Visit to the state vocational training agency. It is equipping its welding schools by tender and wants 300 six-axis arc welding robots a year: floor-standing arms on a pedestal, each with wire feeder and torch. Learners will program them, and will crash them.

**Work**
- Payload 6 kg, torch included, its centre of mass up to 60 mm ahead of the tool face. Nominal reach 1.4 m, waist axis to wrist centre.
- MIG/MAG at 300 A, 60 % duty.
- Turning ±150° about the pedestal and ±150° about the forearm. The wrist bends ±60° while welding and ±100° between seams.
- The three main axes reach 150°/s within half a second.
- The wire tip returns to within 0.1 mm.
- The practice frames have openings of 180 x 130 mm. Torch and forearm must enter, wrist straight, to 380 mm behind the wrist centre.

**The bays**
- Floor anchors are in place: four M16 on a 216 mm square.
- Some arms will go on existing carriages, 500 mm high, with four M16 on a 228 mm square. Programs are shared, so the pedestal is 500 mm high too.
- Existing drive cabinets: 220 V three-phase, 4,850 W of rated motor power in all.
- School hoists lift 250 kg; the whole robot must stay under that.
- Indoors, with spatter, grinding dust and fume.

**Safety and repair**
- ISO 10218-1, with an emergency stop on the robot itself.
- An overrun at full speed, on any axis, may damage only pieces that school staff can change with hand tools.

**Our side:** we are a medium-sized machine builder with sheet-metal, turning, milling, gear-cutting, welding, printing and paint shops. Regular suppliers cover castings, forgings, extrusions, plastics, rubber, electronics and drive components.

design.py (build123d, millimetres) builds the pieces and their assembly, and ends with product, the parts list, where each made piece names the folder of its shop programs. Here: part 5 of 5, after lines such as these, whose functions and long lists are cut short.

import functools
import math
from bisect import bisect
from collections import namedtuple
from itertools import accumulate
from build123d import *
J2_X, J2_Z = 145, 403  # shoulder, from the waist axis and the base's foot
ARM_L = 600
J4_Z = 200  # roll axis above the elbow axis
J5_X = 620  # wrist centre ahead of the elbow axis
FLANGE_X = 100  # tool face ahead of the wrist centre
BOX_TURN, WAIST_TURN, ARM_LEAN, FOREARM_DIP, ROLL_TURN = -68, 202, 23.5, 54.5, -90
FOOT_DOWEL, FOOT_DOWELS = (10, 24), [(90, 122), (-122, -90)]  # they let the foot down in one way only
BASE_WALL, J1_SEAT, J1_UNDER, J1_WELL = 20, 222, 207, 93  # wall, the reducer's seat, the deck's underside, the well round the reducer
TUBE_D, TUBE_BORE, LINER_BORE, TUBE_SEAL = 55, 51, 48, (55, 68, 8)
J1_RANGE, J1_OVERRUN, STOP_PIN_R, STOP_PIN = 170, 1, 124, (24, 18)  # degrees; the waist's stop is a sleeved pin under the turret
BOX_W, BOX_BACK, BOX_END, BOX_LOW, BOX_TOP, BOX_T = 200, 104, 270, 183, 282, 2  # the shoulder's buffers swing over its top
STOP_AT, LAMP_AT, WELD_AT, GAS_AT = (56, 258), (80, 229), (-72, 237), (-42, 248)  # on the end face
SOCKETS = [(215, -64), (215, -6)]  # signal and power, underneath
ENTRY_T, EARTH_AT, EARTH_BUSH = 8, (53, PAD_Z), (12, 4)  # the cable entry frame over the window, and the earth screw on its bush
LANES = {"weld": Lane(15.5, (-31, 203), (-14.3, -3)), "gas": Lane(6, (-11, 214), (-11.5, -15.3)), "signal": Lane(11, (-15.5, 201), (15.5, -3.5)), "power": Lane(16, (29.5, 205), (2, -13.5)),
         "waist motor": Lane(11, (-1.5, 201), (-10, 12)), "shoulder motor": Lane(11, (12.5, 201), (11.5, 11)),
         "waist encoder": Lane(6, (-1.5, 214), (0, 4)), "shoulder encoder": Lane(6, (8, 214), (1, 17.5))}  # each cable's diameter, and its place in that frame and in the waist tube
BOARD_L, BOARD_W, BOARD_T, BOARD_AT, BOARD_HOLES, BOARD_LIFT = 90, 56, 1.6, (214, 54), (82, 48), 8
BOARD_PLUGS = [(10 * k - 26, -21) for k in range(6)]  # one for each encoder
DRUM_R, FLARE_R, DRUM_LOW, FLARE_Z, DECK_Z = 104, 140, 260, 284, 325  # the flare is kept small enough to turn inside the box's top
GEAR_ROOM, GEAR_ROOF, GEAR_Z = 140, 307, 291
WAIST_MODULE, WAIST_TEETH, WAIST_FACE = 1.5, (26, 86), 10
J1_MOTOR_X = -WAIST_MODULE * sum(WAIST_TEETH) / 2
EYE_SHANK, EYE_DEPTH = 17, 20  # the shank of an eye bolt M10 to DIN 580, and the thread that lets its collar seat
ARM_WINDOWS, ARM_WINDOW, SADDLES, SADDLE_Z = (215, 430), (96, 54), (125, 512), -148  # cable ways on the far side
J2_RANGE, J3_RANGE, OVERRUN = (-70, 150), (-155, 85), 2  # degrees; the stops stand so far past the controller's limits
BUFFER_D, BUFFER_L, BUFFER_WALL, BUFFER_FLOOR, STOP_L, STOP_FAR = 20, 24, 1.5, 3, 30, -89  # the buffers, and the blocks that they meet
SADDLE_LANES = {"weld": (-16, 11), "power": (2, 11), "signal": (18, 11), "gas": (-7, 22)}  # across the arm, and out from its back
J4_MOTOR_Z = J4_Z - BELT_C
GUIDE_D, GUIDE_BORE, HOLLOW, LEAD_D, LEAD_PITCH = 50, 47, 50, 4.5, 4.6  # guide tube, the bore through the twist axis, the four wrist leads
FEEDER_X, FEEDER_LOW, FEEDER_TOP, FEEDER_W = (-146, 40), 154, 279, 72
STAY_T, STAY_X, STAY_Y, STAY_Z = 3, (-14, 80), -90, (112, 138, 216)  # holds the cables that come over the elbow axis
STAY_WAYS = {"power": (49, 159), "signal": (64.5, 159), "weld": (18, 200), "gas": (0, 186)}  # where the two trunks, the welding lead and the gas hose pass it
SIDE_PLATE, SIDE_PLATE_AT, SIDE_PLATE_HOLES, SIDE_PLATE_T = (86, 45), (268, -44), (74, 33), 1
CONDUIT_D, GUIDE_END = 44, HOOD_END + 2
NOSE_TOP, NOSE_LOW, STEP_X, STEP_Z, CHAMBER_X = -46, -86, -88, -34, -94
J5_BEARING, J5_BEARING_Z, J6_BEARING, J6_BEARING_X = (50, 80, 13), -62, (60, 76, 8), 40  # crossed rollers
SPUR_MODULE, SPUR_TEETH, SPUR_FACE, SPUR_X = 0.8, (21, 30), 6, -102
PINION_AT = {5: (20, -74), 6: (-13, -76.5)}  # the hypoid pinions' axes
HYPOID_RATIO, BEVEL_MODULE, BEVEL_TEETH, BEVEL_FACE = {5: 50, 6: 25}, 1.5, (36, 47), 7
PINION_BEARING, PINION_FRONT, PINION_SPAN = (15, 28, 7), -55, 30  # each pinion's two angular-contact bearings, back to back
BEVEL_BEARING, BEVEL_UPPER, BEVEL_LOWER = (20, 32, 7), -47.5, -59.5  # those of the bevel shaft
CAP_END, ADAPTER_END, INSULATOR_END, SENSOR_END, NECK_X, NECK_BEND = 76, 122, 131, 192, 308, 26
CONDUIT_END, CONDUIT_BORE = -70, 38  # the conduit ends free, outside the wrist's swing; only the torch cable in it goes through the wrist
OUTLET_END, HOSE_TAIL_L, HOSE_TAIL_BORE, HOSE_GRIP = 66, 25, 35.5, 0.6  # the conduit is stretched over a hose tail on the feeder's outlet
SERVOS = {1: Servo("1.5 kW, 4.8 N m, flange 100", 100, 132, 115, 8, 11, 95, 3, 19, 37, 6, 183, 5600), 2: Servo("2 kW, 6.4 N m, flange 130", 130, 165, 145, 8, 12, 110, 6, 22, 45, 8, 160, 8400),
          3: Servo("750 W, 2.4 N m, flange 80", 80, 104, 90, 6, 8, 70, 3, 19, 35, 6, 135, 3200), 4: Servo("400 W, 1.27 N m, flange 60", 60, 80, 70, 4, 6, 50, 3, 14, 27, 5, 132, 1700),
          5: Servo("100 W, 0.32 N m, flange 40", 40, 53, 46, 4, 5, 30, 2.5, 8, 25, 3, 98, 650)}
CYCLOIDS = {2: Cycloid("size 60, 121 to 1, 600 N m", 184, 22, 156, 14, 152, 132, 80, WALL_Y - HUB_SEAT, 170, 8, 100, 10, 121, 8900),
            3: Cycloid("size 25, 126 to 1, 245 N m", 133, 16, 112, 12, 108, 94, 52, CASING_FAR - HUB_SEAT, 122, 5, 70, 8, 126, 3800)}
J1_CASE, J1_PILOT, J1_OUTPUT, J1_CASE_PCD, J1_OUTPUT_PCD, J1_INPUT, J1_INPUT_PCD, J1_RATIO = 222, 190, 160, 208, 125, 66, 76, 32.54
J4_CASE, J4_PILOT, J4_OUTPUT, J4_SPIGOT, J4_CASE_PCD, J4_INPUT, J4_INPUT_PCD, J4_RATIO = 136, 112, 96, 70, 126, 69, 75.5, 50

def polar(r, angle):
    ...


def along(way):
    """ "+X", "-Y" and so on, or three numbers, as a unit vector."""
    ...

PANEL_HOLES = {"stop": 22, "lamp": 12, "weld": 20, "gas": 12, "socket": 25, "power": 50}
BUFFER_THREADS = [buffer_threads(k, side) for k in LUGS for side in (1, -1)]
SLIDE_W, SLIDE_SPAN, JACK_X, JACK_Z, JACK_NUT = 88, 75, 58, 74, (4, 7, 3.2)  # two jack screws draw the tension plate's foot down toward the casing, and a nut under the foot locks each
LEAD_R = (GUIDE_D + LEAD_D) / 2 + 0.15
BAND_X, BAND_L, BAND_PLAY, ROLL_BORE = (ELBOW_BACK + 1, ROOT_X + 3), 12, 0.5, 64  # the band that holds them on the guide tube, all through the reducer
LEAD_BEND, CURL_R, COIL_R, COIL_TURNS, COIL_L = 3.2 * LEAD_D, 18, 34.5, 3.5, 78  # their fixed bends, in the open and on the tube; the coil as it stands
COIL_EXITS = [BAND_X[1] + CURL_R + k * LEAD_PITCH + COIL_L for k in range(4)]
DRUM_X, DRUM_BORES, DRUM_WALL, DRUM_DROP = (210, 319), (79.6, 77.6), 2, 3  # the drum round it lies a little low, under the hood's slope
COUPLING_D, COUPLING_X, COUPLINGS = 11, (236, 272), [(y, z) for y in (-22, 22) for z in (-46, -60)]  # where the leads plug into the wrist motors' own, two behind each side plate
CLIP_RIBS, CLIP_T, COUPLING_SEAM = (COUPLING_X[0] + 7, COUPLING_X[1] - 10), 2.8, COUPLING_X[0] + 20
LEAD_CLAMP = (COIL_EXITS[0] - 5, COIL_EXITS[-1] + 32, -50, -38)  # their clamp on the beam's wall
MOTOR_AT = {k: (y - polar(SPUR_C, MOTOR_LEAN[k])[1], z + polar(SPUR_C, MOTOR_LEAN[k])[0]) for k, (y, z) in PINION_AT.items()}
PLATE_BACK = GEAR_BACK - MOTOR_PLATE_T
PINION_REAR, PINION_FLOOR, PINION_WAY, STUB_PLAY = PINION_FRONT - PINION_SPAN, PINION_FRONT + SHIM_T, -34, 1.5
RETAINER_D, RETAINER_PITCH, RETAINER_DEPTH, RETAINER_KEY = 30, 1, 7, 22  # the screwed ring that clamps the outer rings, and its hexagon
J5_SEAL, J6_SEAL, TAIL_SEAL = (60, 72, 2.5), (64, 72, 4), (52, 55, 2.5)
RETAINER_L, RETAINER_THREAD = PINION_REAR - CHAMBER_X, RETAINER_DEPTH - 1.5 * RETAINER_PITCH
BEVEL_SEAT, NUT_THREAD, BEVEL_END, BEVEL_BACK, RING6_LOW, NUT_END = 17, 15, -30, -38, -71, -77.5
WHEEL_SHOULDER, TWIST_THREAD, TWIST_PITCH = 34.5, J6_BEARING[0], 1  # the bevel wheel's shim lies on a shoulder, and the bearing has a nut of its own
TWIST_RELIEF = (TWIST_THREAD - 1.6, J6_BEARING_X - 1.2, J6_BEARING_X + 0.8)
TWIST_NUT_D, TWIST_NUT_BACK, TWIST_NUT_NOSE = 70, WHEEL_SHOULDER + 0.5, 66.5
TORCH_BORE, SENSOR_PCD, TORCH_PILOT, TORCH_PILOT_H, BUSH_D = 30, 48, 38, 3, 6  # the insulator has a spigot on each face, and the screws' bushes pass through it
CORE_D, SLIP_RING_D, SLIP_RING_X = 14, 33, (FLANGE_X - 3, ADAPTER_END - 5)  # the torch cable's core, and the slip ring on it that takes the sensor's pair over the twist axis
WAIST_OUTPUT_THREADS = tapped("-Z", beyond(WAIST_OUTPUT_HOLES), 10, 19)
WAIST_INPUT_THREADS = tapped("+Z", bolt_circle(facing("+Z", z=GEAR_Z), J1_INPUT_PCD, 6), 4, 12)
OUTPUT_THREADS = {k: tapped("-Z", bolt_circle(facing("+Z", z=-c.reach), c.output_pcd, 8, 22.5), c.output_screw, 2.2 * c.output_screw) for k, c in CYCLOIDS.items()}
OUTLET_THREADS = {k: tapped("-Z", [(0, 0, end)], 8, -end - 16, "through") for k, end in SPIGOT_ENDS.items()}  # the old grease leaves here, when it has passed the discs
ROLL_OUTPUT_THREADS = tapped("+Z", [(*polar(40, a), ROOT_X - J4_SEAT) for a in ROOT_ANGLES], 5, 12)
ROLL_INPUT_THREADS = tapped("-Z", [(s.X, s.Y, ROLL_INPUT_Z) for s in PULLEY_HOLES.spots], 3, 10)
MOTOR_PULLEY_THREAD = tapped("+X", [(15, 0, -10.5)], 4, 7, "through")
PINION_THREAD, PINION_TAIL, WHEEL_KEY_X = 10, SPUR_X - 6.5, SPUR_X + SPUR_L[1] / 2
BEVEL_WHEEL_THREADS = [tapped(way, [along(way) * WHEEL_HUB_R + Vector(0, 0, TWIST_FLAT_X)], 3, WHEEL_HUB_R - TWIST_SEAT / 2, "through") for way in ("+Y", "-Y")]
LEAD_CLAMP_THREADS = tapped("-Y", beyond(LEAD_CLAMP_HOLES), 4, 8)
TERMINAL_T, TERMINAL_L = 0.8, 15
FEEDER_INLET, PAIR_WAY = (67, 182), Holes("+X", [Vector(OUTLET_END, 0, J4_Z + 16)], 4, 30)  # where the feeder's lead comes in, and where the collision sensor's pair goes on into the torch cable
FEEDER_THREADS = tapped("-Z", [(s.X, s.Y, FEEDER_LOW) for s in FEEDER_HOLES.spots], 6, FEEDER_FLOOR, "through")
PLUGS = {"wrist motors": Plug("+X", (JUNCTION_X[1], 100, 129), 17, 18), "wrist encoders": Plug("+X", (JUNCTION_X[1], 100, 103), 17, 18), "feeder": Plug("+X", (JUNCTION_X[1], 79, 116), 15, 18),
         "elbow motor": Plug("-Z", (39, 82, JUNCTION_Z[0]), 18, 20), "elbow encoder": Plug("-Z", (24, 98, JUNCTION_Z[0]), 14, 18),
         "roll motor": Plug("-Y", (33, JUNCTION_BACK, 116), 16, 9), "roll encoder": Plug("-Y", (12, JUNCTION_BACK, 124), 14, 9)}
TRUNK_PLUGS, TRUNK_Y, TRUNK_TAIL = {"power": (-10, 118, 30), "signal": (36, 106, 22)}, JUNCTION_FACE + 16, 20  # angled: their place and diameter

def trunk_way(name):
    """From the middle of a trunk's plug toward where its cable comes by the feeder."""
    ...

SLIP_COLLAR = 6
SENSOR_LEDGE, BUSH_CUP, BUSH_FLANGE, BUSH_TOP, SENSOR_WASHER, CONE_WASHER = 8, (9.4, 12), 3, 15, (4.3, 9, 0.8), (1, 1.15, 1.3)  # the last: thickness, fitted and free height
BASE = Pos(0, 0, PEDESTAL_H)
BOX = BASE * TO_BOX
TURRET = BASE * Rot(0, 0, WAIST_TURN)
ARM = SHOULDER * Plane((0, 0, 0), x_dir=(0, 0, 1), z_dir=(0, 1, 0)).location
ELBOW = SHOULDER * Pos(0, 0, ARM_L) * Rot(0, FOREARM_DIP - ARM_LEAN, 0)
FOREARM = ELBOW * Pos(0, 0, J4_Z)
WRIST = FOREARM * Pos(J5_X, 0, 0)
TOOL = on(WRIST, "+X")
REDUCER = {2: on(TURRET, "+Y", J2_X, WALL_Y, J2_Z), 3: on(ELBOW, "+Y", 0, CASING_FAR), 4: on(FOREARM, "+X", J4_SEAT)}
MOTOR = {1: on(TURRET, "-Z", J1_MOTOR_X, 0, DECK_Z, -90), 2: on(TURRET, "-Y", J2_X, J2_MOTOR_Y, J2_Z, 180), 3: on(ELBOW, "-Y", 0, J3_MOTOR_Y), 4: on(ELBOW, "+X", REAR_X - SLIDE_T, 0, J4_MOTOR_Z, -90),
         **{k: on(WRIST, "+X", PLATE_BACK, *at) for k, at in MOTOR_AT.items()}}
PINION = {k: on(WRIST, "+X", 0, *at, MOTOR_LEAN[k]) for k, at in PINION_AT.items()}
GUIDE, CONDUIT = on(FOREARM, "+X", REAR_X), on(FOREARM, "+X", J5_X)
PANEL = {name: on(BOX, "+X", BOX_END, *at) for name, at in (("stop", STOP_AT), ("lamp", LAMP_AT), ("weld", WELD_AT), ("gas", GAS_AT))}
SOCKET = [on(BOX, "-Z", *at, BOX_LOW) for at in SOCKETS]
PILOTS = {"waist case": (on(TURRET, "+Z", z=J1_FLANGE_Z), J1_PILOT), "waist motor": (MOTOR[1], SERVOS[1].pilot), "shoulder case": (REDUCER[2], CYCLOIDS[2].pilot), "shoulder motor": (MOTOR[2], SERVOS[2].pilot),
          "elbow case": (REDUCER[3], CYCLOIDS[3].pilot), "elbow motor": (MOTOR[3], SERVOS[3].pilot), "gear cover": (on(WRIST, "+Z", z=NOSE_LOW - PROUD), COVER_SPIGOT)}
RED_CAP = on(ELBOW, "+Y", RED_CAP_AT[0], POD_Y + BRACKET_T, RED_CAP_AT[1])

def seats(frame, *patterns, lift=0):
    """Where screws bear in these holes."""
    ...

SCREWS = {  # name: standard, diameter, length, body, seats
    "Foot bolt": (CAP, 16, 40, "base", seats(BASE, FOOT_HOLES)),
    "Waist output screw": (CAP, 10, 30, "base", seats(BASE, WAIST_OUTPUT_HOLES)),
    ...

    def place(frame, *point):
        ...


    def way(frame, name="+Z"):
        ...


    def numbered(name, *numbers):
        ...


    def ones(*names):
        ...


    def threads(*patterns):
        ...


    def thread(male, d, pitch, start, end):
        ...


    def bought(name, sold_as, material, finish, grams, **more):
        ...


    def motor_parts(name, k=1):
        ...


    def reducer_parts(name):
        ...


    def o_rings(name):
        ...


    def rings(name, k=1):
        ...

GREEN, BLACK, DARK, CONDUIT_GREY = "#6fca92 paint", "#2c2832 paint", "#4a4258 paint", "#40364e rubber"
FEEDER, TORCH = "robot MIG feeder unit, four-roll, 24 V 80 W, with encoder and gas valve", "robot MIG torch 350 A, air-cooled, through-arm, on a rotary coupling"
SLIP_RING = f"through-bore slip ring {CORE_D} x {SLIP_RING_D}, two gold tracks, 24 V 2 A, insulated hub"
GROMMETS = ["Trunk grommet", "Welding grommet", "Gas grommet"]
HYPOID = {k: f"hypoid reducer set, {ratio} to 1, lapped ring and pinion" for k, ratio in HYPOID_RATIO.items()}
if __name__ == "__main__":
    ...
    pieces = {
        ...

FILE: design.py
        **bought("Earth bush", "spacer bush 6.6 x 12 x 4", "brass", "tin", 2.7),
        **bought("Toothed washer", "toothed lock washer DIN 6797 A 6.4", "spring steel", "zinc steel", 0.3), **bought("Small toothed washer", "toothed lock washer DIN 6797 A 4.3", "spring steel", "black steel", 0.1),
        **bought("Harness grip", "split multi-cable grommet 48, eight ways", "rubber", "black rubber", 16), **bought("Saddle insert", "split rubber cable cleat, four ways", "rubber", "black rubber", 15),
        **bought("Lead coupling", "keyed inline plug and socket, latching, overmoulded, 6 pins, 250 V 4 A, IP65", "TPU", "black plastic", 7),
        **bought("Lead clamp", "split strain relief block for four leads, with M4 inserts", "PA6", "black plastic", 9, threads=threads(LEAD_CLAMP_THREADS)),
        **bought("Cable entry", "split cable entry frame with rubber inserts and strain relief", "PA6", "black plastic", 22),
        **bought("Earth terminal", "crimp ring terminal M6, bare, 2.5 mm2", "copper", "tin", 1.1),
        **bought("Recess plug", "ribbed hole plug 36 mm, flat head", "TPE", "black plastic", 3),
        **bought("Insulating bush", "insulating cup bush M4, glass-epoxy laminate, sleeve 6 x 16.5, cup 12 x 15", "phenolic laminate", "brown plastic", 1.8), **bought("Bush cap", "push-in cap for an insulating cup bush", "PA6-GF30", "black plastic", 0.5),
        **bought("Conical washer", f"conical washer DIN 6796 4, {CONE_WASHER[2]} high when free", "spring steel", "black steel", 0.4), "Sensor washer": {"bought": "ISO7089 M4"}, "Drum insert": {"bought": "INSERT M4x6"},
        **bought("Slip ring hub", SLIP_RING, "PBT-GF30", "black plastic", 14), **bought("Slip ring case", SLIP_RING, "aluminium", "aluminium", 18),
        **bought("Torch dowel", "insulating dowel pin 4 x 20", "phenolic laminate", "brown plastic", 0.4),
        "Clinch nut": {"bought": "CLINCH M4"}, "Standoff": {"bought": "STANDOFF M3x8"}, "Wrist dowel": {"bought": "ISO2338 4x24"}, "Tool dowel": {"bought": "ISO2338 4x12"}, "Foot dowel": {"bought": "ISO2338 {}x{}".format(*FOOT_DOWEL)},
        **bought("Jack screw", "socket cap screw M4 x 30, threaded up to its head, class 8.8", "steel", "black steel", 3.6, threads=thread(True, 4, 0.7, 0, -30)),
        **bought("Jack nut", "hexagon nut ISO 4032 M4", "mild steel S235", "zinc steel", 1, threads=thread(False, 4, 0.7, 0, JACK_NUT[2])),
        **bought("Weld nut", "hexagon weld nut DIN 929 M16", "mild steel S235", "steel", 28, threads=thread(False, 16, 2, 13, 0)),
        **bought("Stop button", "emergency stop button 22 mm, two break contacts, 24 V 3 A", "PA6", "#b02a40 plastic", 45, threads=thread(True, 22, 1, 0, -10)),
        **bought("Lamp", "pilot lamp 12 mm, LED 24 V 0.4 W", "PC", "#b02a40 plastic", 8, threads=thread(True, 12, 1, 0, -10)),
        **bought("Gas union", "bulkhead push-in union for 6 mm gas hose", "brass", "black nickel", 18, threads=thread(True, 12, 1, 0, -10)),
        **bought("Welding socket", "insulated welding cable socket 50-70, 400 A", "PA6", "black plastic", 70, threads=thread(True, 20, 1, 0, -10)),
        **bought("Signal socket", "keyed circular panel socket, 37 pins, 60 V 2 A, side outlet", "zinc", "black nickel", 70, threads=thread(True, 25, 1, 0, -10)),
        **bought("Power socket", "keyed circular panel socket, 400 V, 8 pins 40 A and 29 pins 16 A, side outlet", "zinc", "black nickel", 290, threads=thread(True, 50, 1, 0, -10)),
        **bought("Spare socket", "keyed circular panel socket, 7 pins, with dust cap", "PA6", "#b8385a plastic", 30, threads=thread(True, 25, 1, 0, -12)),
        **{name: entry for name, d in (("Stop button nut", 22), ("Small panel nut", 12), ("Welding socket nut", 20), ("Socket nut", 25), ("Power socket nut", 50))
           for entry in bought(name, f"panel nut M{d} x 1", "brass", "nickel", 0.35 * d, threads=thread(False, d, 1, 0, 4)).values()},
        **{name: entry for name, size in (("Tube seal", TUBE_SEAL), ("Roll seal", (J4_OUTPUT, J4_PILOT, 7)), ("Bend seal", J5_SEAL), ("Twist seal", J6_SEAL))
           for entry in bought(name, "rotary shaft seal {} x {} x {}".format(*size) + ", thin section, made to order" * (size[2] < 7), "rubber NBR", "black rubber", size[1] * size[2] / 35).values()},
        **bought("Tail seal", "spring-loaded PTFE rotary seal {} x {} x {}".format(*TAIL_SEAL), "PTFE", "black plastic", 0.9, flexible=True),
        **{name: entry for name, bores, grams in zip(GROMMETS, (("power", "signal"), ("weld",), ("gas",)), (3, 1.1, 0.5))
           for entry in bought(name, f"split cable grommet, bore {' and '.join(str(LANES[k].d) for k in bores)}, for {STAY_T} mm sheet", "rubber", "black rubber", grams).values()},
        **bought("Eye bolt", "lifting eye bolt M10", "steel", "zinc steel", 70, threads=thread(True, 10, 1.5, 0, -EYE_SHANK)),
        **bought("Grease nipple", "grease nipple M6", "steel", "zinc steel", 3, threads=thread(True, 6, 1, 0, -6)),
        **bought("Screw plug", "screw plug M12 x 1.5", "steel", "zinc steel", 12, threads=thread(True, 12, 1.5, 0, -8)),
        **bought("Roll belt", "timing belt round-tooth 5 mm, 9 wide, endless, 400 long, 80 teeth", "rubber", "black rubber", 12, flexible=True),
        **bought("Motor pulley", "timing pulley HTD 5M, 36 teeth, 9 mm belt, bore 14, keyway", "aluminium 6061", "aluminium", 100, threads=threads(MOTOR_PULLEY_THREAD)),
        **bought("Junction box", "harness junction box with keyed plugs, 400 V 16 A", "PA6", "black plastic", 330),
        **bought("Feeder case", FEEDER, "ABS", "#241c28 plastic", 1100, threads=threads(FEEDER_THREADS)), **bought("Feeder door", FEEDER, "ABS", "#48d495 plastic", 60), **bought("Feeder lid", FEEDER, "PC", "white plastic", 50),
        **bought("Feeder drive", FEEDER, "steel", "dark grey paint", 2700), **bought("Feeder gas valve", FEEDER, "brass", "brass", 190),
        **bought("Bend hypoid pinion", HYPOID[5], "steel", "ground steel", 95, threads=thread(True, PINION_THREAD, 1, PINION_TAIL, SPUR_X + 1)), **bought("Bend ring gear", HYPOID[5], "steel", "ground steel", 195),
        **bought("Twist hypoid pinion", HYPOID[6], "steel", "ground steel", 98, threads=thread(True, PINION_THREAD, 1, PINION_TAIL, SPUR_X + 1)), **bought("Twist ring gear", HYPOID[6], "steel", "ground steel", 62),
        **bought("Bevel pinion", "straight bevel gear, module 1.5, 36 teeth, case-hardened, lapped with its wheel, bore 17 with keyway", "steel", "ground steel", 115),
        **bought("Bevel wheel", "straight bevel gear, module 1.5, 47 teeth, case-hardened, lapped with its pinion, bore 55", "steel", "ground steel", 105, threads=threads(*BEVEL_WHEEL_THREADS)),
        **bought("Key", "parallel key DIN 6885 B 5 x 5 x 8", "steel C45", "steel", 1.6), **bought("Wheel key", "parallel key DIN 6885 A 4 x 4 x 12", "steel C45", "steel", 1.4),
        **bought("Pinion nut", "thin hexagon nut ISO 8675 M10 x 1", "steel", "black steel", 5.6, threads=thread(False, PINION_THREAD, 1, 0, 5)), **bought("Lock nut", "self-locking shaft nut M15 x 1", "steel", "steel", 8, threads=thread(False, NUT_THREAD, 1, 0, 5)),

        **bought("Collision sensor", "torch collision sensor, 24 V, break contact", "aluminium", DARK, 480, threads=thread(False, 24, 1.5, SENSOR_END, SENSOR_END - 15)),
        **bought("Torch collar", TORCH, "aluminium", "aluminium", 90, threads=thread(True, 24, 1.5, SENSOR_END, SENSOR_END - 12)), **bought("Torch holder", TORCH, "PA6-GF30", "#3a3242 plastic", 260),
        **bought("Torch nut", TORCH, "brass", "nickel", 50), **bought("Torch neck", TORCH, "copper", "#3a3242 plastic", 85), **bought("Gas nozzle", TORCH, "copper", "#8a6a7c paint", 90), **bought("Contact tip", TORCH, "copper", "copper", 25),
    }
    pieces["Bevel shaft"]["threads"] = thread(True, NUT_THREAD, 1, NUT_END, RING6_LOW - 0.5)
    pieces["Tool flange"]["threads"] = thread(True, TWIST_THREAD, TWIST_PITCH, WHEEL_SHOULDER, TWIST_RELIEF[1])
    pieces["Twist nut"]["threads"] = thread(False, TWIST_THREAD, TWIST_PITCH, TWIST_NUT_BACK, J6_BEARING_X)
    pieces["Bearing retainer"]["threads"] = thread(True, RETAINER_D, RETAINER_PITCH, 0, RETAINER_THREAD)
    pieces["Gear housing"]["threads"] = [{"male": False, "d": RETAINER_D, "pitch": RETAINER_PITCH, "from": [CHAMBER_X, *at], "to": [CHAMBER_X + RETAINER_DEPTH, *at]} for at in PINION_AT.values()]
    ROLLERS = "crossed roller bearing {} x {} x {}, split outer ring"
    for name, sold_as, size, grams in (("Bend", ROLLERS, J5_BEARING, 270), ("Twist", ROLLERS, J6_BEARING, 94),
                                       ("Pinion", "angular contact ball bearing 7902A5, {} x {} x {}, one of a matched pair", PINION_BEARING, 16),
                                       ("Bevel", "angular contact ball bearing 71804 AC, {} x {} x {}, one of a matched pair", BEVEL_BEARING, 18)):
        for part, share in (("inner", 0.42), ("outer", 0.58)):
            pieces |= bought(f"{name} bearing {part} ring", sold_as.format(*size), "bearing steel", "ground steel", grams * share)
    for name, s in zip(("Waist", "Shoulder", "Elbow", "Roll", "Wrist"), SERVOS.values()):
        for part, material, finish, share in (("stator", "steel", "black paint", 0.56), ("rotor", "steel", "steel", 0.2), ("brake", "steel", "black paint", 0.2), ("encoder", "PBT-GF30", "black plastic", 0.04)):
            pieces |= bought(f"{name} motor {part}", f"AC servo motor 220 V, {s.name}, IP65 at body and plugs, with shaft seal, 24 V brake and 17-bit absolute encoder" + ", on flying leads with plugs" * (name == "Wrist"), material, finish, s.grams * share)
    for name, sold_as, grams, tapped_holes in (("Waist", f"cycloidal reducer, hollow, size 50, {J1_RATIO} to 1, 490 N m", 14600, ((), [WAIST_OUTPUT_THREADS], [WAIST_INPUT_THREADS])),
                                               *((name, f"cycloidal reducer, {CYCLOIDS[k].name}", CYCLOIDS[k].grams, ((), [OUTPUT_THREADS[k], OUTLET_THREADS[k]], ())) for name, k in (("Shoulder", 2), ("Elbow", 3))),
                                               ("Roll", f"strain wave reducer, large-bore hollow unit, {J4_RATIO} to 1, 76 N m, bore 64", 3600, ((), [ROLL_OUTPUT_THREADS], [ROLL_INPUT_THREADS]))):
        shares = (0.55, 0.27, 0.18) if name == "Roll" else (0.33, 0.58, 0.09) if name == "Waist" else (0.35, 0.62, 0.03)
        for part, share, holes in zip(("case", "output", "input"), shares, tapped_holes):
            pieces |= bought(f"{name} reducer {part}", sold_as, "bearing steel", "black steel" if part == "case" else "ground steel", grams * share, **({"threads": threads(*holes)} if holes else {}))

    def still(name, k=1):
        return [copy for copy in motor_parts(name, k) if "rotor" not in copy]

    FEEDER_PARTS = ones("Feeder case", "Feeder door", "Feeder lid", "Feeder drive", "Feeder gas valve")
    TORCH_PARTS = ones("Torch collar", "Torch holder", "Torch nut", "Torch neck", "Gas nozzle", "Contact tip")
    bodies = {
        "base": ones("Column", "Base", "Waist reducer output"),
        "turret": [*ones("Turret", "Waist reducer case", "Waist tube", "Tube liner", "Harness grip", "Stop pin", "Shoulder reducer case", "Turret cover", "Rear cover", "Eye bolt", "Grease nipple"), *o_rings("Waist"), *o_rings("Shoulder"), *still("Waist"), *still("Shoulder")],
        "waist input": ones("Waist reducer input", "Centre gear"),
        "waist rotor": ones("Waist motor rotor", "Waist pinion"),
        "shoulder rotor": ones("Shoulder motor rotor", "Shoulder reducer input"),
        "arm": [*ones("Lower arm", "Shoulder reducer output", "Elbow reducer output", "Shoulder cap", "Elbow cap"), *numbered("Recess plug", 1, 2, 3), *numbered("Buffer", *range(1, 7)), *numbered("Cable saddle", 1, 2), *numbered("Saddle insert", 1, 2)],
        "elbow": [*ones("Elbow housing", "Elbow reducer case", "Elbow cover", "Roll reducer case", "Roll seal", "Roll belt", "Rear plate", "Tension plate", "Guide tube", "Guide flange", "Lead band", "Hatch", "Screw plug", "Feeder bracket", "Feeder insulator",
                        "Cable stay", *GROMMETS, "Junction box", "Spare socket", "Socket nut-2", "Torch conduit", "Spatter sleeve"), *numbered("Jack nut", 1, 2), *o_rings("Elbow"), *still("Elbow"), *still("Roll"), *FEEDER_PARTS],
        "elbow rotor": ones("Elbow motor rotor", "Elbow reducer input"),
        "roll input": ones("Roll reducer input", "Roll pulley"),
        "roll rotor": ones("Roll motor rotor", "Motor pulley"),
        "forearm": [*ones("Forearm beam", "Roll reducer output", "Forearm hood", "Lead clamp", "Lead drum", "Motor plate", "Gear housing", "Gear cover", "Gear cover O-ring", "Bend bearing outer ring", "Bend seal"), *numbered("Lead coupling", 1, 2, 3, 4),
                    *(copy for name in ("Side plate", "Drum insert", "Wrist dowel", "Bearing sleeve", "Bearing retainer", "Pinion shim") for copy in numbered(name, 1, 2)), *numbered("Pinion bearing outer ring", 1, 2, 3, 4), *still("Wrist", 1), *still("Wrist", 2)],
        "bend rotor": ones("Wrist motor rotor-1", "Motor gear-1"),
        "twist rotor": ones("Wrist motor rotor-2", "Motor gear-2"),
        "bend pinion": [*ones("Bend hypoid pinion", "Pinion wheel-1", "Wheel key-1", "Pinion nut-1", "Pinion spacer-1"), *numbered("Pinion bearing inner ring", 1, 2)],
        "twist pinion": [*ones("Twist hypoid pinion", "Pinion wheel-2", "Wheel key-2", "Pinion nut-2", "Pinion spacer-2"), *numbered("Pinion bearing inner ring", 3, 4)],
        "wrist": [*ones("Wrist housing", "Wrist hub", "Bend ring gear", "Bend shim", "Bend bearing inner ring", "Twist bearing outer ring", "Twist cap", "Twist seal", "Tail seal"), *numbered("Bevel bearing outer ring", 1, 2)],
        "bevel shaft": [*ones("Bevel shaft", "Bevel pinion", "Bevel spacer", "Twist ring gear", "Lock nut"), *numbered("Key", 1, 2), *numbered("Shaft shim", 1, 2), *numbered("Bevel bearing inner ring", 1, 2)],
        "flange": [*ones("Tool flange", "Bevel wheel", "Twist shim", "Twist nut", "Twist bearing inner ring", "Tool dowel", "Cable funnel", "Torch adapter", "Slip ring case", "Torch dowel", "Torch insulator", "Collision sensor"),
                   *(copy for name in ("Insulating bush", "Sensor washer", "Conical washer", "Bush cap") for copy in numbered(name, 1, 2, 3)), *TORCH_PARTS],
        "slip ring": ones("Slip ring hub"),
    }
    for name, (*_, body, places) in SCREWS.items():
        for k in range(len(places)):
            bodies[body if isinstance(body, str) else body[k]].append(f"{name}-{k + 1}")

    def hinge(name, carrier, moves, frame, axis="+Z", limits=None):
        return {"name": name, "type": "hinge", "on": carrier, "moves": moves, "at": place(frame), "axis": way(frame, axis), **({"range": limits} if limits else {})}

    def ranged(low, high, pose):
        return [low - pose, high - pose]

    # The ranges are the controller's. Waist, shoulder and elbow have a stop just past each end; roll, bend and twist have none
    # Where the waist is beyond -100 degrees the controller holds the shoulder under 110, so that the arm clears the connector box.
    joints = [
        hinge("waist", "base", "turret", TURRET * Pos(0, 0, DRUM_LOW), "+Z", ranged(-J1_RANGE, J1_RANGE, WAIST_TURN - BOX_TURN - 180)),
        hinge("shoulder", "turret", "arm", REDUCER[2], "+Z", ranged(*J2_RANGE, ARM_LEAN)),
        hinge("elbow", "arm", "elbow", REDUCER[3], "+Z", ranged(*J3_RANGE, FOREARM_DIP - ARM_LEAN)),
        hinge("roll", "elbow", "forearm", REDUCER[4], "+Z", ranged(-170, 170, ROLL_TURN)),
        hinge("bend", "forearm", "wrist", WRIST * Pos(0, 0, J5_BEARING_Z), "+Z", [-120, 120]),
        hinge("twist", "wrist", "flange", TOOL * Pos(0, 0, J6_BEARING_X), "+Z", [-360, 360]),
        hinge("waist input", "turret", "waist input", TURRET * Pos(0, 0, GEAR_Z)), hinge("waist rotor", "turret", "waist rotor", MOTOR[1], "-Z"),
        hinge("shoulder rotor", "turret", "shoulder rotor", MOTOR[2], "-Z"), hinge("elbow rotor", "elbow", "elbow rotor", MOTOR[3], "-Z"),
        hinge("roll input", "elbow", "roll input", REDUCER[4]), hinge("roll rotor", "elbow", "roll rotor", MOTOR[4]),
        hinge("bend pinion", "forearm", "bend pinion", PINION[5] * Pos(0, 0, PINION_REAR)), hinge("bend rotor", "forearm", "bend rotor", MOTOR[5]),
        hinge("bevel shaft", "wrist", "bevel shaft", WRIST * Pos(0, 0, BEVEL_LOWER)),
        hinge("twist pinion", "forearm", "twist pinion", PINION[6] * Pos(0, 0, PINION_REAR)), hinge("twist rotor", "forearm", "twist rotor", MOTOR[6]),
        hinge("slip ring", "flange", "slip ring", TOOL * Pos(0, 0, sum(SLIP_RING_X) / 2)),  # the torch cable keeps its hub from turning
    ]

    def couple(follows, drive, ratio, a, b, **more):
        return {"follows": follows, "drive": drive, "ratio": ratio, "between": ones(a, b), **more}

    SPUR_RATIO = -SPUR_TEETH[1] / SPUR_TEETH[0]
    couples = [
        couple("waist input", "waist", -J1_RATIO, "Waist reducer input", "Waist reducer output", unit=True),
        couple("waist rotor", "waist input", -WAIST_TEETH[1] / WAIST_TEETH[0], "Waist pinion", "Centre gear"),
        couple("shoulder rotor", "shoulder", CYCLOIDS[2].ratio, "Shoulder reducer input", "Shoulder reducer output", unit=True),
        couple("elbow rotor", "elbow", -CYCLOIDS[3].ratio, "Elbow reducer input", "Elbow reducer output", unit=True),
        couple("roll input", "roll", -J4_RATIO, "Roll reducer input", "Roll reducer output", unit=True),
        {"follows": "roll rotor", "drive": "roll input", "between": ones("Motor pulley", "Roll pulley"), "belt": "Roll belt-1"},
        couple("bend pinion", "bend", HYPOID_RATIO[5], "Bend hypoid pinion", "Bend ring gear", unit=True),  # each hypoid set is a lapped pair without a case, and its teeth are not drawn
        couple("bend rotor", "bend pinion", SPUR_RATIO, "Motor gear-1", "Pinion wheel-1"),
        couple("bevel shaft", "twist", BEVEL_TEETH[1] / BEVEL_TEETH[0], "Bevel pinion", "Bevel wheel"),
        couple("twist pinion", "bevel shaft", HYPOID_RATIO[6], "Twist hypoid pinion", "Twist ring gear", unit=True),  # this pinion also turns with the bend, by the same ratio
        couple("twist rotor", "twist pinion", SPUR_RATIO, "Motor gear-2", "Pinion wheel-2"),
    ]
    # Rated and peak torque: the lesser of the reducer's, and motor x ratio x efficiency (0.8 cycloidal, 0.7 strain wave and hypoid; motors give three times their rating).
    # The drives of waist, shoulder and twist limit their peaks, to spare the waist's stop, the waist's bearings and the bevel shaft's. Full speed in 0.4 s at full reach asks about 540 N m of the waist and 980 of the shoulder.
    drives = [{"joint": joint, "by": motor_parts(*motor)[:2], "rated": rated, "peak": peak, "speed": speed, "brake": True, **more} for joint, motor, rated, peak, speed, more in (
        ("waist", ["Waist"], 410, 900, 180, {}), ("shoulder", ["Shoulder"], 600, 1000, 180, {}), ("elbow", ["Elbow"], 240, 610, 180, {}),
        ("roll", ["Roll"], 66, 200, 440, {}), ("bend", ["Wrist", 1], 15, 47, 400, {}), ("twist", ["Wrist", 2], 10, 15, 600, {"with": "bend"}))]

    # Screws, nuts and retainers go in with thread locker, but for those on toothed washers, which earth the box. Grease plugs, the outlet screw and the screws of gear cover and wrist hub get thread sealant,
    # and the wrist's flat joint faces liquid gasket; none is drawn
    # The bearings' "press" fits are their makers' light ones, j5 or k5 on the shaft and M7 in the bore; the plugs' ribs and the seals' rubber rims grip by being squeezed
    joins = [[*ones(a, b), how] for a, b, how in (
        ("Floor plate", "Column", "weld"), ("Top plate", "Column", "weld"), *((copy, "Top plate", "weld") for copy in numbered("Weld nut", 1, 2, 3, 4)),  # fillet welds
        *((copy, "Box tray", "weld") for copy in numbered("Box side", 1, 2)), *((copy, "Lead drum", "press") for copy in numbered("Drum insert", 1, 2)), *((copy, "Lead drum", "snap") for copy in numbered("Lead coupling", 1, 2, 3, 4)),
        *((f"Clinch nut-{k}", f"Box side-{(k + 1) // 2}", "press") for k in (1, 2, 3, 4)), *((copy, "Box tray", "press") for copy in numbered("Standoff", 1, 2, 3, 4)), ("Box gasket", "Box hood", "glue"),
        *((copy, "Top plate", "press") for copy in numbered("Foot dowel", 1, 2)), ("Tube seal", "Base", "press"), ("Waist tube", "Turret", "press"), ("Tube liner", "Waist tube", "press"), ("Harness grip", "Tube liner", "press"),
        *((copy, "Lower arm", "press") for copy in numbered("Recess plug", 1, 2, 3)), ("Lead band", "Guide tube", "glue"), ("Torch conduit", "Feeder case", "press"), ("Spatter sleeve", "Torch conduit", "glue"),
        *((name, "Cable stay", "snap") for name in GROMMETS), ("Roll seal", "Elbow housing", "press"), ("Bend seal", "Gear housing", "press"), ("Twist seal", "Twist cap", "press"), ("Tail seal", "Wrist housing", "press"),
        *((copy, "Motor plate", "press") for copy in numbered("Wrist dowel", 1, 2)), ("Tool dowel", "Tool flange", "press"), ("Torch dowel", "Torch adapter", "press"),
        *((f"Bush cap-{k}", f"Insulating bush-{k}", "press") for k in (1, 2, 3)),
        ("Key-1", "Bevel shaft", "press"), ("Bevel pinion", "Bevel shaft", "press"), ("Bevel wheel", "Tool flange", "press"),
        *((f"Bevel bearing inner ring-{k}", "Bevel shaft", "press") for k in (1, 2)), *((f"Bevel bearing outer ring-{k}", "Wrist hub", "press") for k in (1, 2)),
        *((f"Pinion bearing inner ring-{k}", "Bend hypoid pinion" if k < 3 else "Twist hypoid pinion", "press") for k in (1, 2, 3, 4)), *((f"Pinion bearing outer ring-{k}", "Gear housing", "press") for k in (1, 2, 3, 4)),
    )]

    # ---- Order of assembly
    def put(copies, frame=Location(), side="+Z", travel=60):
        return {"put": ones(*([copies] if isinstance(copies, str) else copies)) if copies[0] != "@" else [copies], "from": way(frame, side), "travel": travel}

    def first(*copies):
        return {"put": ones(*copies)}

    def drive_in(name, *numbers, travel=0):
        """A step for each way from which these screws go in."""
        _, d, length, _, places = SCREWS[name]
        ways = {}
        for k in numbers or range(1, len(places) + 1):
            ways.setdefault(tuple(round(v, 4) for v in way(places[k - 1])), []).append(k)
        return [put(numbered(name, *ks), places[ks[0] - 1], "+Z", travel or length + 3) for ks in ways.values()]

    def reach_in(copies, *moves, frame=FOREARM):
        """Pieces that come in from the side before they go home; the moves run from their place outward."""
        return {"put": copies, "path": [[round(v, 3) for v in (frame * Pos(*move)).position - frame.position] for move in moves]}

    def group(name, frame, side, travel, *steps):
        return [{"group": name, "steps": list(steps)}, put(f"@{name}", frame, side, travel)]

    def in_panel(name, nut_name, frame):
        return [put(name, frame, "+Z", 45), put(nut_name, frame, "-Z", 14 if frame is RED_CAP else 42)]

    def ringed(copies, pilot, travel):
        """The O-ring goes on the pilot, and with it into the bore."""
        return group(pilot, PILOTS[pilot][0], "-Z", travel, first(*copies), put(f"{pilot.capitalize()} O-ring", PILOTS[pilot][0]))

    def cartridge(k, name):
        """A pinion is pressed in by its rear outer ring."""
        frame, n = PINION[k], k - 4
        return [put(f"Pinion shim-{n}", frame, "-Z"),
                *group(f"{name.lower()} cartridge", frame, "-Z", 110, first(f"{name} hypoid pinion"), put(rings("Pinion", 2 * n - 1), frame, "-Z"), put(f"Pinion spacer-{n}", frame, "-Z"),
                       put(f"Bearing sleeve-{n}", frame, "-Z"), put(rings("Pinion", 2 * n), frame, "-Z"), put(f"Wheel key-{n}", frame, "+X", 10)),
                put(f"Bearing retainer-{n}", frame, "-Z", 30), put(f"Pinion wheel-{n}", frame, "-Z", 30), put(f"Pinion nut-{n}", frame, "-Z", 15)]

    pedestal = [first("Floor plate"), put("Column", travel=20),
                *group("top", Location(), "+Z", 40, first("Top plate"), put(numbered("Weld nut", 1, 2, 3, 4), side="-Z")), put(numbered("Foot dowel", 1, 2), travel=20)]
    waist = group("waist", TURRET, "+Z", 60, first("Turret"), put("Waist tube", TURRET, "-Z", 130), put("Tube liner", TURRET, "-Z", 140),
                  *group("waist reducer", TURRET, "-Z", 110, first(*reducer_parts("Waist")), put("Centre gear", TURRET), *drive_in("Centre gear screw"), put("Waist case O-ring", TURRET)),
                  *drive_in("Waist case screw"), put("Stop pin", TURRET, "-Z", 16))
    sides = [step for k, side in ((1, "+Y"), (2, "-Y")) for step in group(f"side {k}", BOX, side, 20, first(f"Box side-{k}"), put(numbered("Clinch nut", 2 * k - 1, 2 * k), BOX * Rot(0, 0, 180), side, 10))]
    base = [
        *group("base", BASE, "+Z", 60, first("Base"), put("Tube seal", BASE), put("Waist output O-ring", BASE), *waist, *drive_in("Waist output screw"), *drive_in("Grease plug", 6)),
        *drive_in("Foot bolt"), put("Waist stop", BOX, "-X", 40), *drive_in("Waist stop screw"),
        *group("tray", BOX, "+X", 60, first("Box tray"), put(numbered("Standoff", 1, 2, 3, 4), BOX, "-Z"), *sides),
        *(reach_in(numbered(name, *numbers), (62 if "screw" in name else 50, 0, 0), (0, 0, 110), frame=BOX) for name, *numbers in
          (("Toothed washer", 1, 2, 3, 4), ("Tray screw", 1, 2, 3, 4), ("Cable entry",), ("Entry screw", 1, 2), ("Earth bush",), ("Earth terminal",), ("Toothed washer", 5), ("Earth screw",))),
        put("Battery board", BOX, travel=110), *drive_in("Board screw"),
        *in_panel("Signal socket", "Socket nut-1", SOCKET[0]), *in_panel("Power socket", "Power socket nut", SOCKET[1]), *in_panel("Stop button", "Stop button nut", PANEL["stop"]),
        *in_panel("Lamp", "Small panel nut-1", PANEL["lamp"]), *in_panel("Gas union", "Small panel nut-2", PANEL["gas"]), *in_panel("Welding socket", "Welding socket nut", PANEL["weld"])]
    turret = [
        put("Harness grip", TURRET, travel=20), put("Grease nipple", TURRET, travel=12), *drive_in("Grease plug", 1, 2, 3),
        *group("waist motor", TURRET, "+Z", 60, first(*motor_parts("Waist")), put("Waist motor O-ring", TURRET, "-Z"), put("Waist pinion", TURRET, "-Z"), *drive_in("Waist pinion set screw")), *drive_in("Waist motor screw"),
        *ringed(reducer_parts("Shoulder"), "shoulder case", 80), *drive_in("Shoulder case screw"), *ringed(motor_parts("Shoulder"), "shoulder motor", 100), *drive_in("Shoulder motor screw"),
        put("Eye bolt", TURRET, travel=20), put("Rear cover", TURRET, "-Y", 120), *drive_in("Turret cover screw", 6, 7)]
    buffers = [put(f"Buffer-{k}", seat, "+Z", 12) for k, seat in enumerate(seats(ARM, *BUFFER_THREADS), 1)]
    arm = [*group("arm", ARM, "-Z", 60, first("Lower arm"), *buffers, *drive_in("Buffer screw", travel=BUFFER_L + 10), put(numbered("Recess plug", 1, 2, 3), ARM, "+Z", 20)), *drive_in("Shoulder hub screw")]
    elbow = [
        *group("elbow", ELBOW, "+Y", 60, first("Elbow housing"), *ringed(reducer_parts("Elbow"), "elbow case", 60), *drive_in("Elbow case screw"), *ringed(motor_parts("Elbow"), "elbow motor", 140), *drive_in("Elbow motor screw"),
               *drive_in("Grease plug", 4, 5), put(reducer_parts("Roll"), ELBOW, "-X", 130), *drive_in("Roll case screw"), put("Roll seal", ELBOW, "+X", 20), put("Roll pulley", ELBOW, "-X"), *drive_in("Roll pulley screw"),
               *group("roll drive", ELBOW, "-X", 40, first(*motor_parts("Roll")), put("Tension plate", ELBOW, "+X"), *drive_in("Roll motor screw"), put("Motor pulley", ELBOW, "+X"), *drive_in("Motor pulley set screw"),
                      put("Rear plate", ELBOW, "+X"), *drive_in("Tension screw"), {"put": ["Roll belt-1"], "in_place": "opened"}),  # the slack belt is pushed onto the flangeless pulley through the plate's window; the tension screws are pulled up after the jack screws
               *drive_in("Rear plate screw"), put(numbered("Jack nut", 1, 2), ELBOW, "-X", 20), *drive_in("Jack screw"), *drive_in("Belt port plug"), put("Hatch", ELBOW, "+Y"), *drive_in("Hatch screw"), put("Screw plug", ELBOW, "+Y", 15)),
        *drive_in("Elbow hub screw"), *drive_in("Grease plug", 7, 8, travel=60), put(["Shoulder cap", "Elbow cap"], ARM, "-Z"), *drive_in("Hub cap screw"),
        put(numbered("Saddle insert", 1, 2), ARM, "-Z"), put(numbered("Cable saddle", 1, 2), ARM, "-Z"), *drive_in("Saddle screw")]
    # A tube backs the upper bearing's outer ring while the hub is pressed on. The pinion, which covers that ring, follows with the shaft's tip on the anvil, so no force passes the balls.
    bevel_unit = group("bevel unit", WRIST, "-Z", 40, first("Bevel shaft"), put(rings("Bevel", 1), WRIST, "-Z"), put("Bevel spacer", WRIST, "-Z"), put("Wrist hub", WRIST, "-Z"), put(rings("Bevel", 2), WRIST, "-Z"),
                       put("Shaft shim-1", WRIST, "+Z", 20), put("Key-1", WRIST, "+X", 15), put("Bevel pinion", WRIST, "+Z", 20), put("Shaft shim-2", WRIST, "-Z"), put("Key-2", WRIST, "+X", 10))
    flange_unit = group("flange unit", TOOL, "+Z", 40, first("Tool flange"), put("Tool dowel", TOOL), *group("cap", TOOL, "-Z", 70, first("Twist cap"), put("Twist seal", TOOL)),
                        put(rings("Twist"), TOOL, "-Z"), put("Twist nut", TOOL, "-Z"), put("Twist shim", TOOL, "-Z"), put("Bevel wheel", TOOL, "-Z"), *drive_in("Bevel wheel set screw"))
    head = group("wrist head", WRIST, "+Z", 50, first("Wrist housing"), put("Tail seal", TOOL), *bevel_unit, *drive_in("Wrist hub screw"), *flange_unit, *drive_in("Twist cap screw"), *drive_in("Wrist outlet screw"))
    geared = [step for n, name in ((1, "bend"), (2, "twist"))
              for step in group(f"{name} drive", WRIST, "-X", 40, first(*motor_parts("Wrist", n)), put(f"Motor gear-{n}", WRIST, "+X"), *drive_in("Motor gear set screw", n))]
    motors = group("wrist motors", WRIST, "-X", 40, first("Motor plate"), put(numbered("Wrist dowel", 1, 2), WRIST, "+X"), *geared, *drive_in("Wrist motor screw"))
    forearm = [
        put("Forearm beam", FOREARM, "+X", 40), reach_in(numbered("Root screw", *range(1, 9)), (30, 0, 0), (0, 0, 110)),
        *group("drum", FOREARM, "+Z", 120, first("Lead drum"), put(numbered("Drum insert", 1, 2), FOREARM, "+Y", 10)), *drive_in("Drum screw"),
        # The coil is wound tight on the tube, and passes the reducer's bore with it, plugs first.
        *group("guide", GUIDE, "-Z", 280, first("Guide tube"), put("Lead band", GUIDE, "+Z", 270), put("Guide flange", GUIDE, "-Z", 20), *drive_in("Guide set screw")), *drive_in("Guide tube screw"),
        reach_in(["Lead clamp-1"], (-44, 0, 0), (0, -40, 0)), *drive_in("Lead clamp screw"),  # it is shut round the leads outside the side window
        *group("wrist", WRIST, "+X", 130, first("Gear housing"), put("Bend seal", WRIST), *head, put(rings("Bend"), WRIST, "-Z"), put("Bend shim", WRIST, "-Z"), put("Bend ring gear", WRIST, "-Z"), *drive_in("Ring gear screw"),
               put("Twist ring gear", WRIST, "-Z"), put("Lock nut", WRIST, "-Z"), *cartridge(5, "Bend"), *cartridge(6, "Twist"), *motors),
        reach_in(numbered("Wrist bolt", 1, 2), (32, 0, 0), (0, 0, 80)), reach_in(numbered("Wrist bolt", 3, 4), (32, 0, 0), (0, 0, -20)),
        *ringed(["Gear cover"], "gear cover", 60), *drive_in("Gear cover screw"), *drive_in("Wrist grease plug"), put("Forearm hood", FOREARM, "+Z", 160),
        # The motors' leads went in ahead of the wrist. They are plugged outside the side windows, and clipped in.
        *(reach_in([f"Lead coupling-{k}"], (0, y / 2, 0), (0, 0, SIDE_PLATE_AT[1] - z), (0, 2 * y, 0)) for k, (y, z) in list(enumerate(COUPLINGS, 1))[::-1]),
        put("Side plate-1", FOREARM, "+Y", 10), put("Side plate-2", FOREARM, "-Y", 10), *drive_in("Hood screw")]
    finish = [
        *group("conduit", CONDUIT, "-Z", J5_X, first("Torch conduit"), put("Spatter sleeve", CONDUIT)),  # through the guide tube; the feeder's hose tail is then pushed into it
        *group("feeder", ELBOW, "-X", 60, first("Feeder bracket"), *in_panel("Spare socket", "Socket nut-2", RED_CAP), put("Junction box", ELBOW, "+Y"), *drive_in("Junction screw"),
               put("Cable stay", ELBOW, "-Y"), *drive_in("Stay screw"), put(GROMMETS, ELBOW, "-Y", 10), put("Feeder insulator", ELBOW), put(FEEDER_PARTS, ELBOW), *drive_in("Feeder screw")), *drive_in("Bracket screw"),
        put("Elbow cover", ELBOW, "+Y", 80), *drive_in("Elbow cover screw"),
        {"group": "box hood", "steps": [first("Box hood"), put("Box gasket", BOX, "-Z", 110)]}, reach_in(["@box hood"], (0, 0, 2), (200, 0, 0), frame=BOX),
        put(numbered("Small toothed washer", 1, 2), BOX, "+Y", 10), put(numbered("Small toothed washer", 3, 4), BOX, "-Y", 10), *drive_in("Box screw"),
        put("Turret cover", TURRET, "+Y", 200), *drive_in("Turret cover screw", 1, 2, 3, 4, 5),
        put("Cable funnel", TOOL, travel=90),
        *group("adapter", TOOL, "+Z", 60, first("Torch adapter"), put(["Slip ring hub", "Slip ring case"], TOOL, "-Z"), *drive_in("Slip ring set screw", travel=22)),
        *drive_in("Adapter screw"), put("Torch dowel", TOOL), put("Torch insulator", TOOL), put("Collision sensor", TOOL),
        *(put(numbered(name, 1, 2, 3), TOOL, travel=75) for name in ("Insulating bush", "Sensor washer", "Conical washer")), *drive_in("Sensor screw", travel=85), put(numbered("Bush cap", 1, 2, 3), TOOL), put(TORCH_PARTS, TOOL)]

    # ---- Cables
    # The controller's cabinet holds the supplies and the six drives, which trip on overload; its cables end at the box.
    # 220 V three-phase from each drive, through the power socket: waist 9 A (20 peak) and shoulder 11 A (18 peak) on its 40 A pins and screened leads of their own, 4 x 1.5 mm2 and a brake pair;
    #   elbow 4.5 A (14 peak), roll 2.6 A (8 peak), bend and twist 1.1 A each (3.3 peak) on 16 A pins, in the power trunk of 28 x 0.75 mm2 to the junction box, and on by a lead to each motor;
    #   those of the wrist pass the coil at the roll axis and the couplings behind the side plates.
    # Protective earth: from the power socket to a bush on the base's bare pad, through toothed washers to tray and hood, and by a core in each motor's lead to its frame, so that no bearing has to carry it.
    # 24 V, 3 A from the cabinet's brake relays: each brake has a pair in its motor's lead; the lamp shows this rail. 24 V, 4 A for the feeder's motor and gas valve: power trunk, feeder lead.
    # 5 V, 1 A and a serial pair for each encoder, through the signal socket: waist and shoulder directly, the others and the feeder's in the signal trunk.
    # 3.6 V, 0.3 mA from the battery board keeps the encoders' turn counts; it joins their leads at the signal socket.
    # The stop button's two contacts (signal socket) and the torch's collision sensor (slip ring, torch cable, feeder lead, signal trunk) lie in the safety circuit, which opens the drives' contactors,
    #   drops the brakes and cuts the arc. Welding current, 350 A at 60%: welding socket, 70 mm2 lead (rated 400 A at 60%; it warms by 45 K), feeder, torch cable; it returns by the work clamp.
    # Gas runs in hoses all the way: union, hose, valve, torch cable, nozzle. The spare socket, for a seam tracker, has no lead drawn
    # The leads' cores and their plugs at the motors are not drawn, nor the wire's conduit from a drum to the feeder's back
    FRAMES = {"base": BOX, "turret": TURRET, "arm": ARM, "elbow": ELBOW, "forearm": FOREARM, "wrist": WRIST, "flange": WRIST}

    def cable(d, *corners_on_way, finish="black rubber"):
        """A cable along (body, x, y, z) corners, each rounded with a little over three diameters; those that lie within two diameters of a neighbour are points of a curve."""
        spots = [(FRAMES[body] * Pos(*point)).position for body, *point in corners_on_way]
        legs = [b - a for a, b in zip(spots, spots[1:])]
        points = [(corners_on_way[0][0], spots[0], legs[0].normalized())]
        for (body, *_), spot, a, b in zip(corners_on_way[1:], spots[1:], legs, legs[1:]):
            before, after = a.normalized(), b.normalized()
            reach = 3.2 * d * math.tan(math.radians(before.get_angle(after)) / 2)
            curve = (body, spot, (before / a.length + after / b.length).normalized())
            points += [(body, spot - before * reach, before), (body, spot + after * reach, after)] if reach > 0.5 and min(a.length, b.length) > 2 * d else [curve]
        points.append((corners_on_way[-1][0], spots[-1], legs[-1].normalized()))
        return {"d": d, "finish": finish, "through": [[body, [round(v, 2) for v in spot], [round(v, 4) for v in run]] for body, spot, run in points]}

    def from_box(name, start, *onward, low=22):
        """A cable from its socket through the entry frame, in a loop down to the base's foot, up the waist tube, and onward. The waist's 170 degrees twist 0.55 m of it."""
        d, (y, z), tube = LANES[name]
        down, up = Vector(BOX_BACK + BOX_T - 3.2 * d, y), Vector(tube).rotate(Axis.Z, WAIST_TURN - BOX_TURN)
        dip = [("base", down.X, y, z)]
        if z > J1_UNDER:  # the thin ones lie on top, and follow the window's slope
            down, dip = Vector(52, y), [("base", 100, y, z), ("base", 52, y, z - 25)]
        far = down + (up - down).normalized() * max((up - down).length, 6.6 * d)
        return cable(d, ("base", *start), ("base", start[0] - 2.2 * d - 2, *start[1:]), ("base", 128, y, z), *dip, ("base", down.X, y, low), ("base", far.X, far.Y, low),
                     ("base", far.X, far.Y, low + 4.2 * d), ("base", up.X, up.Y, 170), ("turret", *tube, DECK_Z - 20), *onward)

    def up_the_arm(name, height, x, level):
        """Out of the turret, down behind the arm's swing, over the shoulder axis, through the lower arm and its two saddles, and over the elbow axis."""
        lane, out = SADDLE_LANES[name][0] - 3, SADDLE_Z - SADDLE_LANES[name][1]
        inside = out + 36
        return [("turret", *LANES[name].tube, height), ("turret", x, -190, level), ("turret", 96 + lane, -190, level), ("arm", 0, lane, out - 8), ("arm", 80, lane, out), ("arm", 176, lane, out),
                ("arm", 250, lane, inside), ("arm", 395, lane, inside), ("arm", 469, lane, out), ("arm", 550, lane, out), ("arm", ARM_L, lane, out - 4)]

    def through_stay(name, end):
        return [("elbow", STAY_WAYS[name][0], y, STAY_WAYS[name][1]) for y in (SADDLE_Z - 16, end)]

    def to_junction(name):
        middle, toward = trunk_way(name)
        return [*through_stay(name, TRUNK_Y), ("elbow", *(middle + toward * TRUNK_TAIL))]

    def plug_end(name):
        plug = PLUGS[name]
        return ("elbow", *(Vector(plug.at) + along(plug.way) * plug.length))

    def through_roll(k, plug, side, aside, loop):
        """From the junction box up ahead of the feeder's door, under the band, round the guide tube in the coil, down through the clamp, and in a service loop to its coupling."""
        _, x0, y0, z0 = plug_end(plug)
        start, bend, y0, rise = (1.5 - k) * LEAD_PITCH / LEAD_R, CURL_R + k * LEAD_PITCH, y0 + side * LEAD_PITCH / 2, x0 + LEAD_BEND + 0.5 + aside
        about = lambda x, r, angle: (x, r * math.cos(angle), r * math.sin(angle) - DRUM_DROP * (r - LEAD_R) / (COIL_R - LEAD_R))  # as it leaves the tube, the coil settles in the drum
        curl = [about(BAND_X[1] + polar(bend, a)[1], LEAD_R, start + (bend - polar(bend, a)[0]) / LEAD_R) for a in range(0, 90, 15)]
        first_turn, span, count = start + bend / LEAD_R, 2 * math.pi * COIL_TURNS - start - bend / LEAD_R, 90
        coil = [about(COIL_EXITS[k] - COIL_L * (1 - n / count), LEAD_R + (COIL_R - LEAD_R) * math.sin(math.pi * min(n, 20) / 40) ** 2, first_turn + span * n / count) for n in range(count + 1)]
        (_, side_y, level), low = curl[0], LEAD_CLAMP[2] - LEAD_BEND - 1 - 5 * k
        fixed = [(x0, y0, z0 - J4_Z), (rise, y0, z0 - J4_Z), (rise, y0, level), (49, y0, level), (49, side_y, level), (BAND_X[1] - 6, side_y, level), *curl, *coil[:count // 2]]
        moving = [*coil[count // 2:], (COIL_EXITS[k], -COIL_R, -8), (COIL_EXITS[k], -COIL_R, low), (COUPLING_X[0] - 20, *loop), (COUPLING_X[0] - 20, *COUPLINGS[k]), (COUPLING_SEAM, *COUPLINGS[k])]
        return [*(("elbow", x, y, J4_Z + z) for x, y, z in fixed), *(("forearm", *point) for point in moving)]

    def motor_lead(coupling, joint, side):
        """A wrist motor's own lead, slack enough to be drawn out of a side window."""
        (y, z), sag = MOTOR_AT[joint], coupling[1] - 26
        way = [(COUPLING_SEAM, *coupling), (COUPLING_X[1] + 12, *coupling), (308, coupling[0], sag), (352, y + side, sag), (378, y + side, z), (J5_X + PLATE_BACK - SERVOS[5].length - 6, y + side, z)]
        return cable(LEAD_D, *(("forearm", *point) for point in way))

    def down_the_forearm(*in_wrist, aside=0):
        """The torch cable runs along the roll axis, does not turn, and lies loose from the feeder to the slip ring. When the wrist bends it keeps its length and bows out over the beam, taking the conduit's free end aside.
        It bears the bend's whole range; wire is fed within 70 degrees each way, and the rest is for moves between seams."""
        return [*(("elbow", x, 0, J4_Z + aside) for x in (OUTLET_END, GUIDE_END, J5_X + CONDUIT_END)), *(("wrist", x, 0, aside) for x in in_wrist)]

    def battery_lead(x, y, pin_x):
        return cable(2, ("base", x, y, BOX_LOW + BOARD_LIFT + BOARD_T), ("base", x, y, 240), ("base", pin_x, SOCKETS[0][1] + 5, 240), ("base", pin_x, SOCKETS[0][1] + 5, BOX_LOW + 30))

    def outlet(k, aside, z):
        """Where a cable leaves the side of the signal (0) or power (1) socket."""
        (x, y), r = SOCKETS[k], PANEL_HOLES[("socket", "power")[k]] / 2 - 1.5
        return x - math.sqrt(r * r - aside * aside), y + aside, z

    lug = (BOX_BACK + EARTH_BUSH[1] + 2, EARTH_AT[0] + TERMINAL_L, EARTH_AT[1])
    cables = [
        from_box("waist motor", outlet(1, -14, 201), ("turret", *LANES["waist motor"].tube, 350), ("turret", -14, 57, 449), ("turret", J1_MOTOR_X + 9, 57, 449), low=38),  # with its brake
        from_box("waist encoder", outlet(0, -3, 211), ("turret", *LANES["waist encoder"].tube, 420), ("turret", -12, 46, 490), ("turret", J1_MOTOR_X + 6, 46, 490), low=88),
        from_box("shoulder motor", outlet(1, -2, 201), ("turret", *LANES["shoulder motor"].tube, J2_Z), ("turret", 12, 111, J2_Z), ("turret", 67, 111, J2_Z), low=80),  # with its brake
        from_box("shoulder encoder", outlet(0, 4, 211), ("turret", *LANES["shoulder encoder"].tube, 354), ("turret", 20, 146, 354), ("turret", 87, 146, 354), ("turret", 87, 146, J2_Z - 6), low=106),
        from_box("power", outlet(1, 13, 203), *up_the_arm("power", 394, -94, 347), *to_junction("power"), low=14),
        from_box("signal", outlet(0, 0, 199), *up_the_arm("signal", 414, -66, 324), *to_junction("signal"), low=66),
        from_box("weld", (BOX_END - 26, *WELD_AT), *up_the_arm("weld", 384, -120, 362), *through_stay("weld", -FEEDER_W), low=29),
        from_box("gas", (BOX_END - 22, *GAS_AT), *up_the_arm("gas", 394, -128, 385), *through_stay("gas", -FEEDER_W), low=102),
        cable(3.6, ("base", 205, 6, BOX_LOW + 30), ("base", 205, 6, 230), ("base", 135, lug[1] + 14, lug[2]), ("base", lug[0], lug[1] + 14, lug[2]), ("base", *lug), finish="#a8c020 plastic"),  # earth, 2.5 mm2
        cable(7, plug_end("elbow motor"), ("elbow", 39, 82, 56), ("elbow", 46, 84, 26), ("elbow", 46, 84, 9)),  # with its brake
        cable(5, plug_end("elbow encoder"), ("elbow", 24, 98, 63.5), ("elbow", 44, 97, 44), ("elbow", 39, 113, 20), ("elbow", 39, 113, 6)),
        cable(6, plug_end("roll motor"), ("elbow", 33, 37, 116), ("elbow", -10, 37, 116)),  # with its brake
        cable(5, plug_end("roll encoder"), ("elbow", 12, 40, 124), ("elbow", -48, 31, 141.5), ("elbow", -48, 31, J4_MOTOR_Z + 6)),
        *(cable(LEAD_D, *through_roll(k, *way)) for k, way in enumerate((("wrist encoders", 1, 5, (-36, -88)), ("wrist encoders", -1, 5, (24, -72)), ("wrist motors", 1, 0, (28, -80)), ("wrist motors", -1, 0, (8, -88))))),
        *(motor_lead(at, joint, side) for at, joint, side in zip(COUPLINGS, (5, 6, 5, 6), (-7, -7, 7, 7))),  # bend and twist: their encoders, and the motors with their brakes
        cable(7, plug_end("feeder"), ("elbow", 93, 79, 116), ("elbow", 93, 99, FEEDER_INLET[1]), ("elbow", 55, *FEEDER_INLET), ("elbow", FEEDER_X[1], *FEEDER_INLET)),
        cable(CORE_D, *down_the_forearm(SLIP_RING_X[0] - SLIP_COLLAR, 216)),  # the torch cable for current, gas and wire, which ends on the torch's rotary coupling
        cable(3, ("elbow", FEEDER_X[1] - 3, *FEEDER_INLET), ("elbow", 22, *FEEDER_INLET), *(("elbow", x, 0, PAIR_WAY.spots[0].Z) for x in (22, 80)),
              *down_the_forearm(SLIP_RING_X[0] - SLIP_COLLAR, aside=CORE_D / 2 + 2)[1:]),  # its pair for the collision sensor, from the feeder's lead to the slip ring
        cable(3, ("flange", SLIP_RING_X[1], 13.4, 0), ("flange", INSULATOR_END + TORCH_PILOT_H, 13.4, 0)),  # and on from there
        cable(4, ("base", BOX_END - 42, *STOP_AT), ("base", 205, *STOP_AT), ("base", SOCKETS[0][0] - 4, SOCKETS[0][1], 250), ("base", SOCKETS[0][0] - 4, SOCKETS[0][1], BOX_LOW + 30)),  # stop button
        cable(3, ("base", BOX_END - 24, *LAMP_AT), ("base", SOCKETS[1][0], *LAMP_AT), ("base", *SOCKETS[1], 232), ("base", *SOCKETS[1], BOX_LOW + 30)),  # lamp
        *(battery_lead(BOARD_AT[0] + x + 1, BOARD_AT[1] + y, SOCKETS[0][0] + 2.2 * k - 5.5) for k, (x, y) in enumerate(BOARD_PLUGS)),
    ]

    product = {
        "name": "Six-axis arc welding robot, 6 kg, 1.4 m",
        "yearly": 300,
        "pieces": pieces,
        "bodies": bodies,
        "joins": joins,
        "joints": joints,
        "couples": couples,
        "drives": drives,
        "tools": [{"on": "Tool flange-1", "at": place(TOOL, 0, 0, FLANGE_X), "payload_kg": 6}],
        "bends": [ones("Spatter sleeve", name) for name in ("Wrist housing", "Tool flange", "Cable funnel")],
        "cables": cables,
        "order": [*pedestal, *base, *turret, *arm, *elbow, *forearm, *finish],
        "show": [
            {"move": {"waist": -35, "shoulder": -12, "elbow": -14, "roll": 90, "bend": -45}, "seconds": 1.4},
            {"move": {"shoulder": 14, "elbow": -22, "bend": -55, "twist": 60}, "seconds": 1},
            {"move": {"waist": 15, "twist": -40}, "seconds": 2, "steady": True},
            {"move": {"shoulder": -10, "elbow": -25, "bend": 70, "roll": 180}, "seconds": 1},
            {"move": {"waist": 0, "shoulder": 0, "elbow": 0, "roll": 0, "bend": 0, "twist": 0}, "seconds": 1.2}],
        "stands": False,
        "mounted": ["Floor plate-1"],  # by four M16 floor anchors, which are not drawn
        "spec": {"grams": 207000, "volts": 220, "watts": 4850},
    }
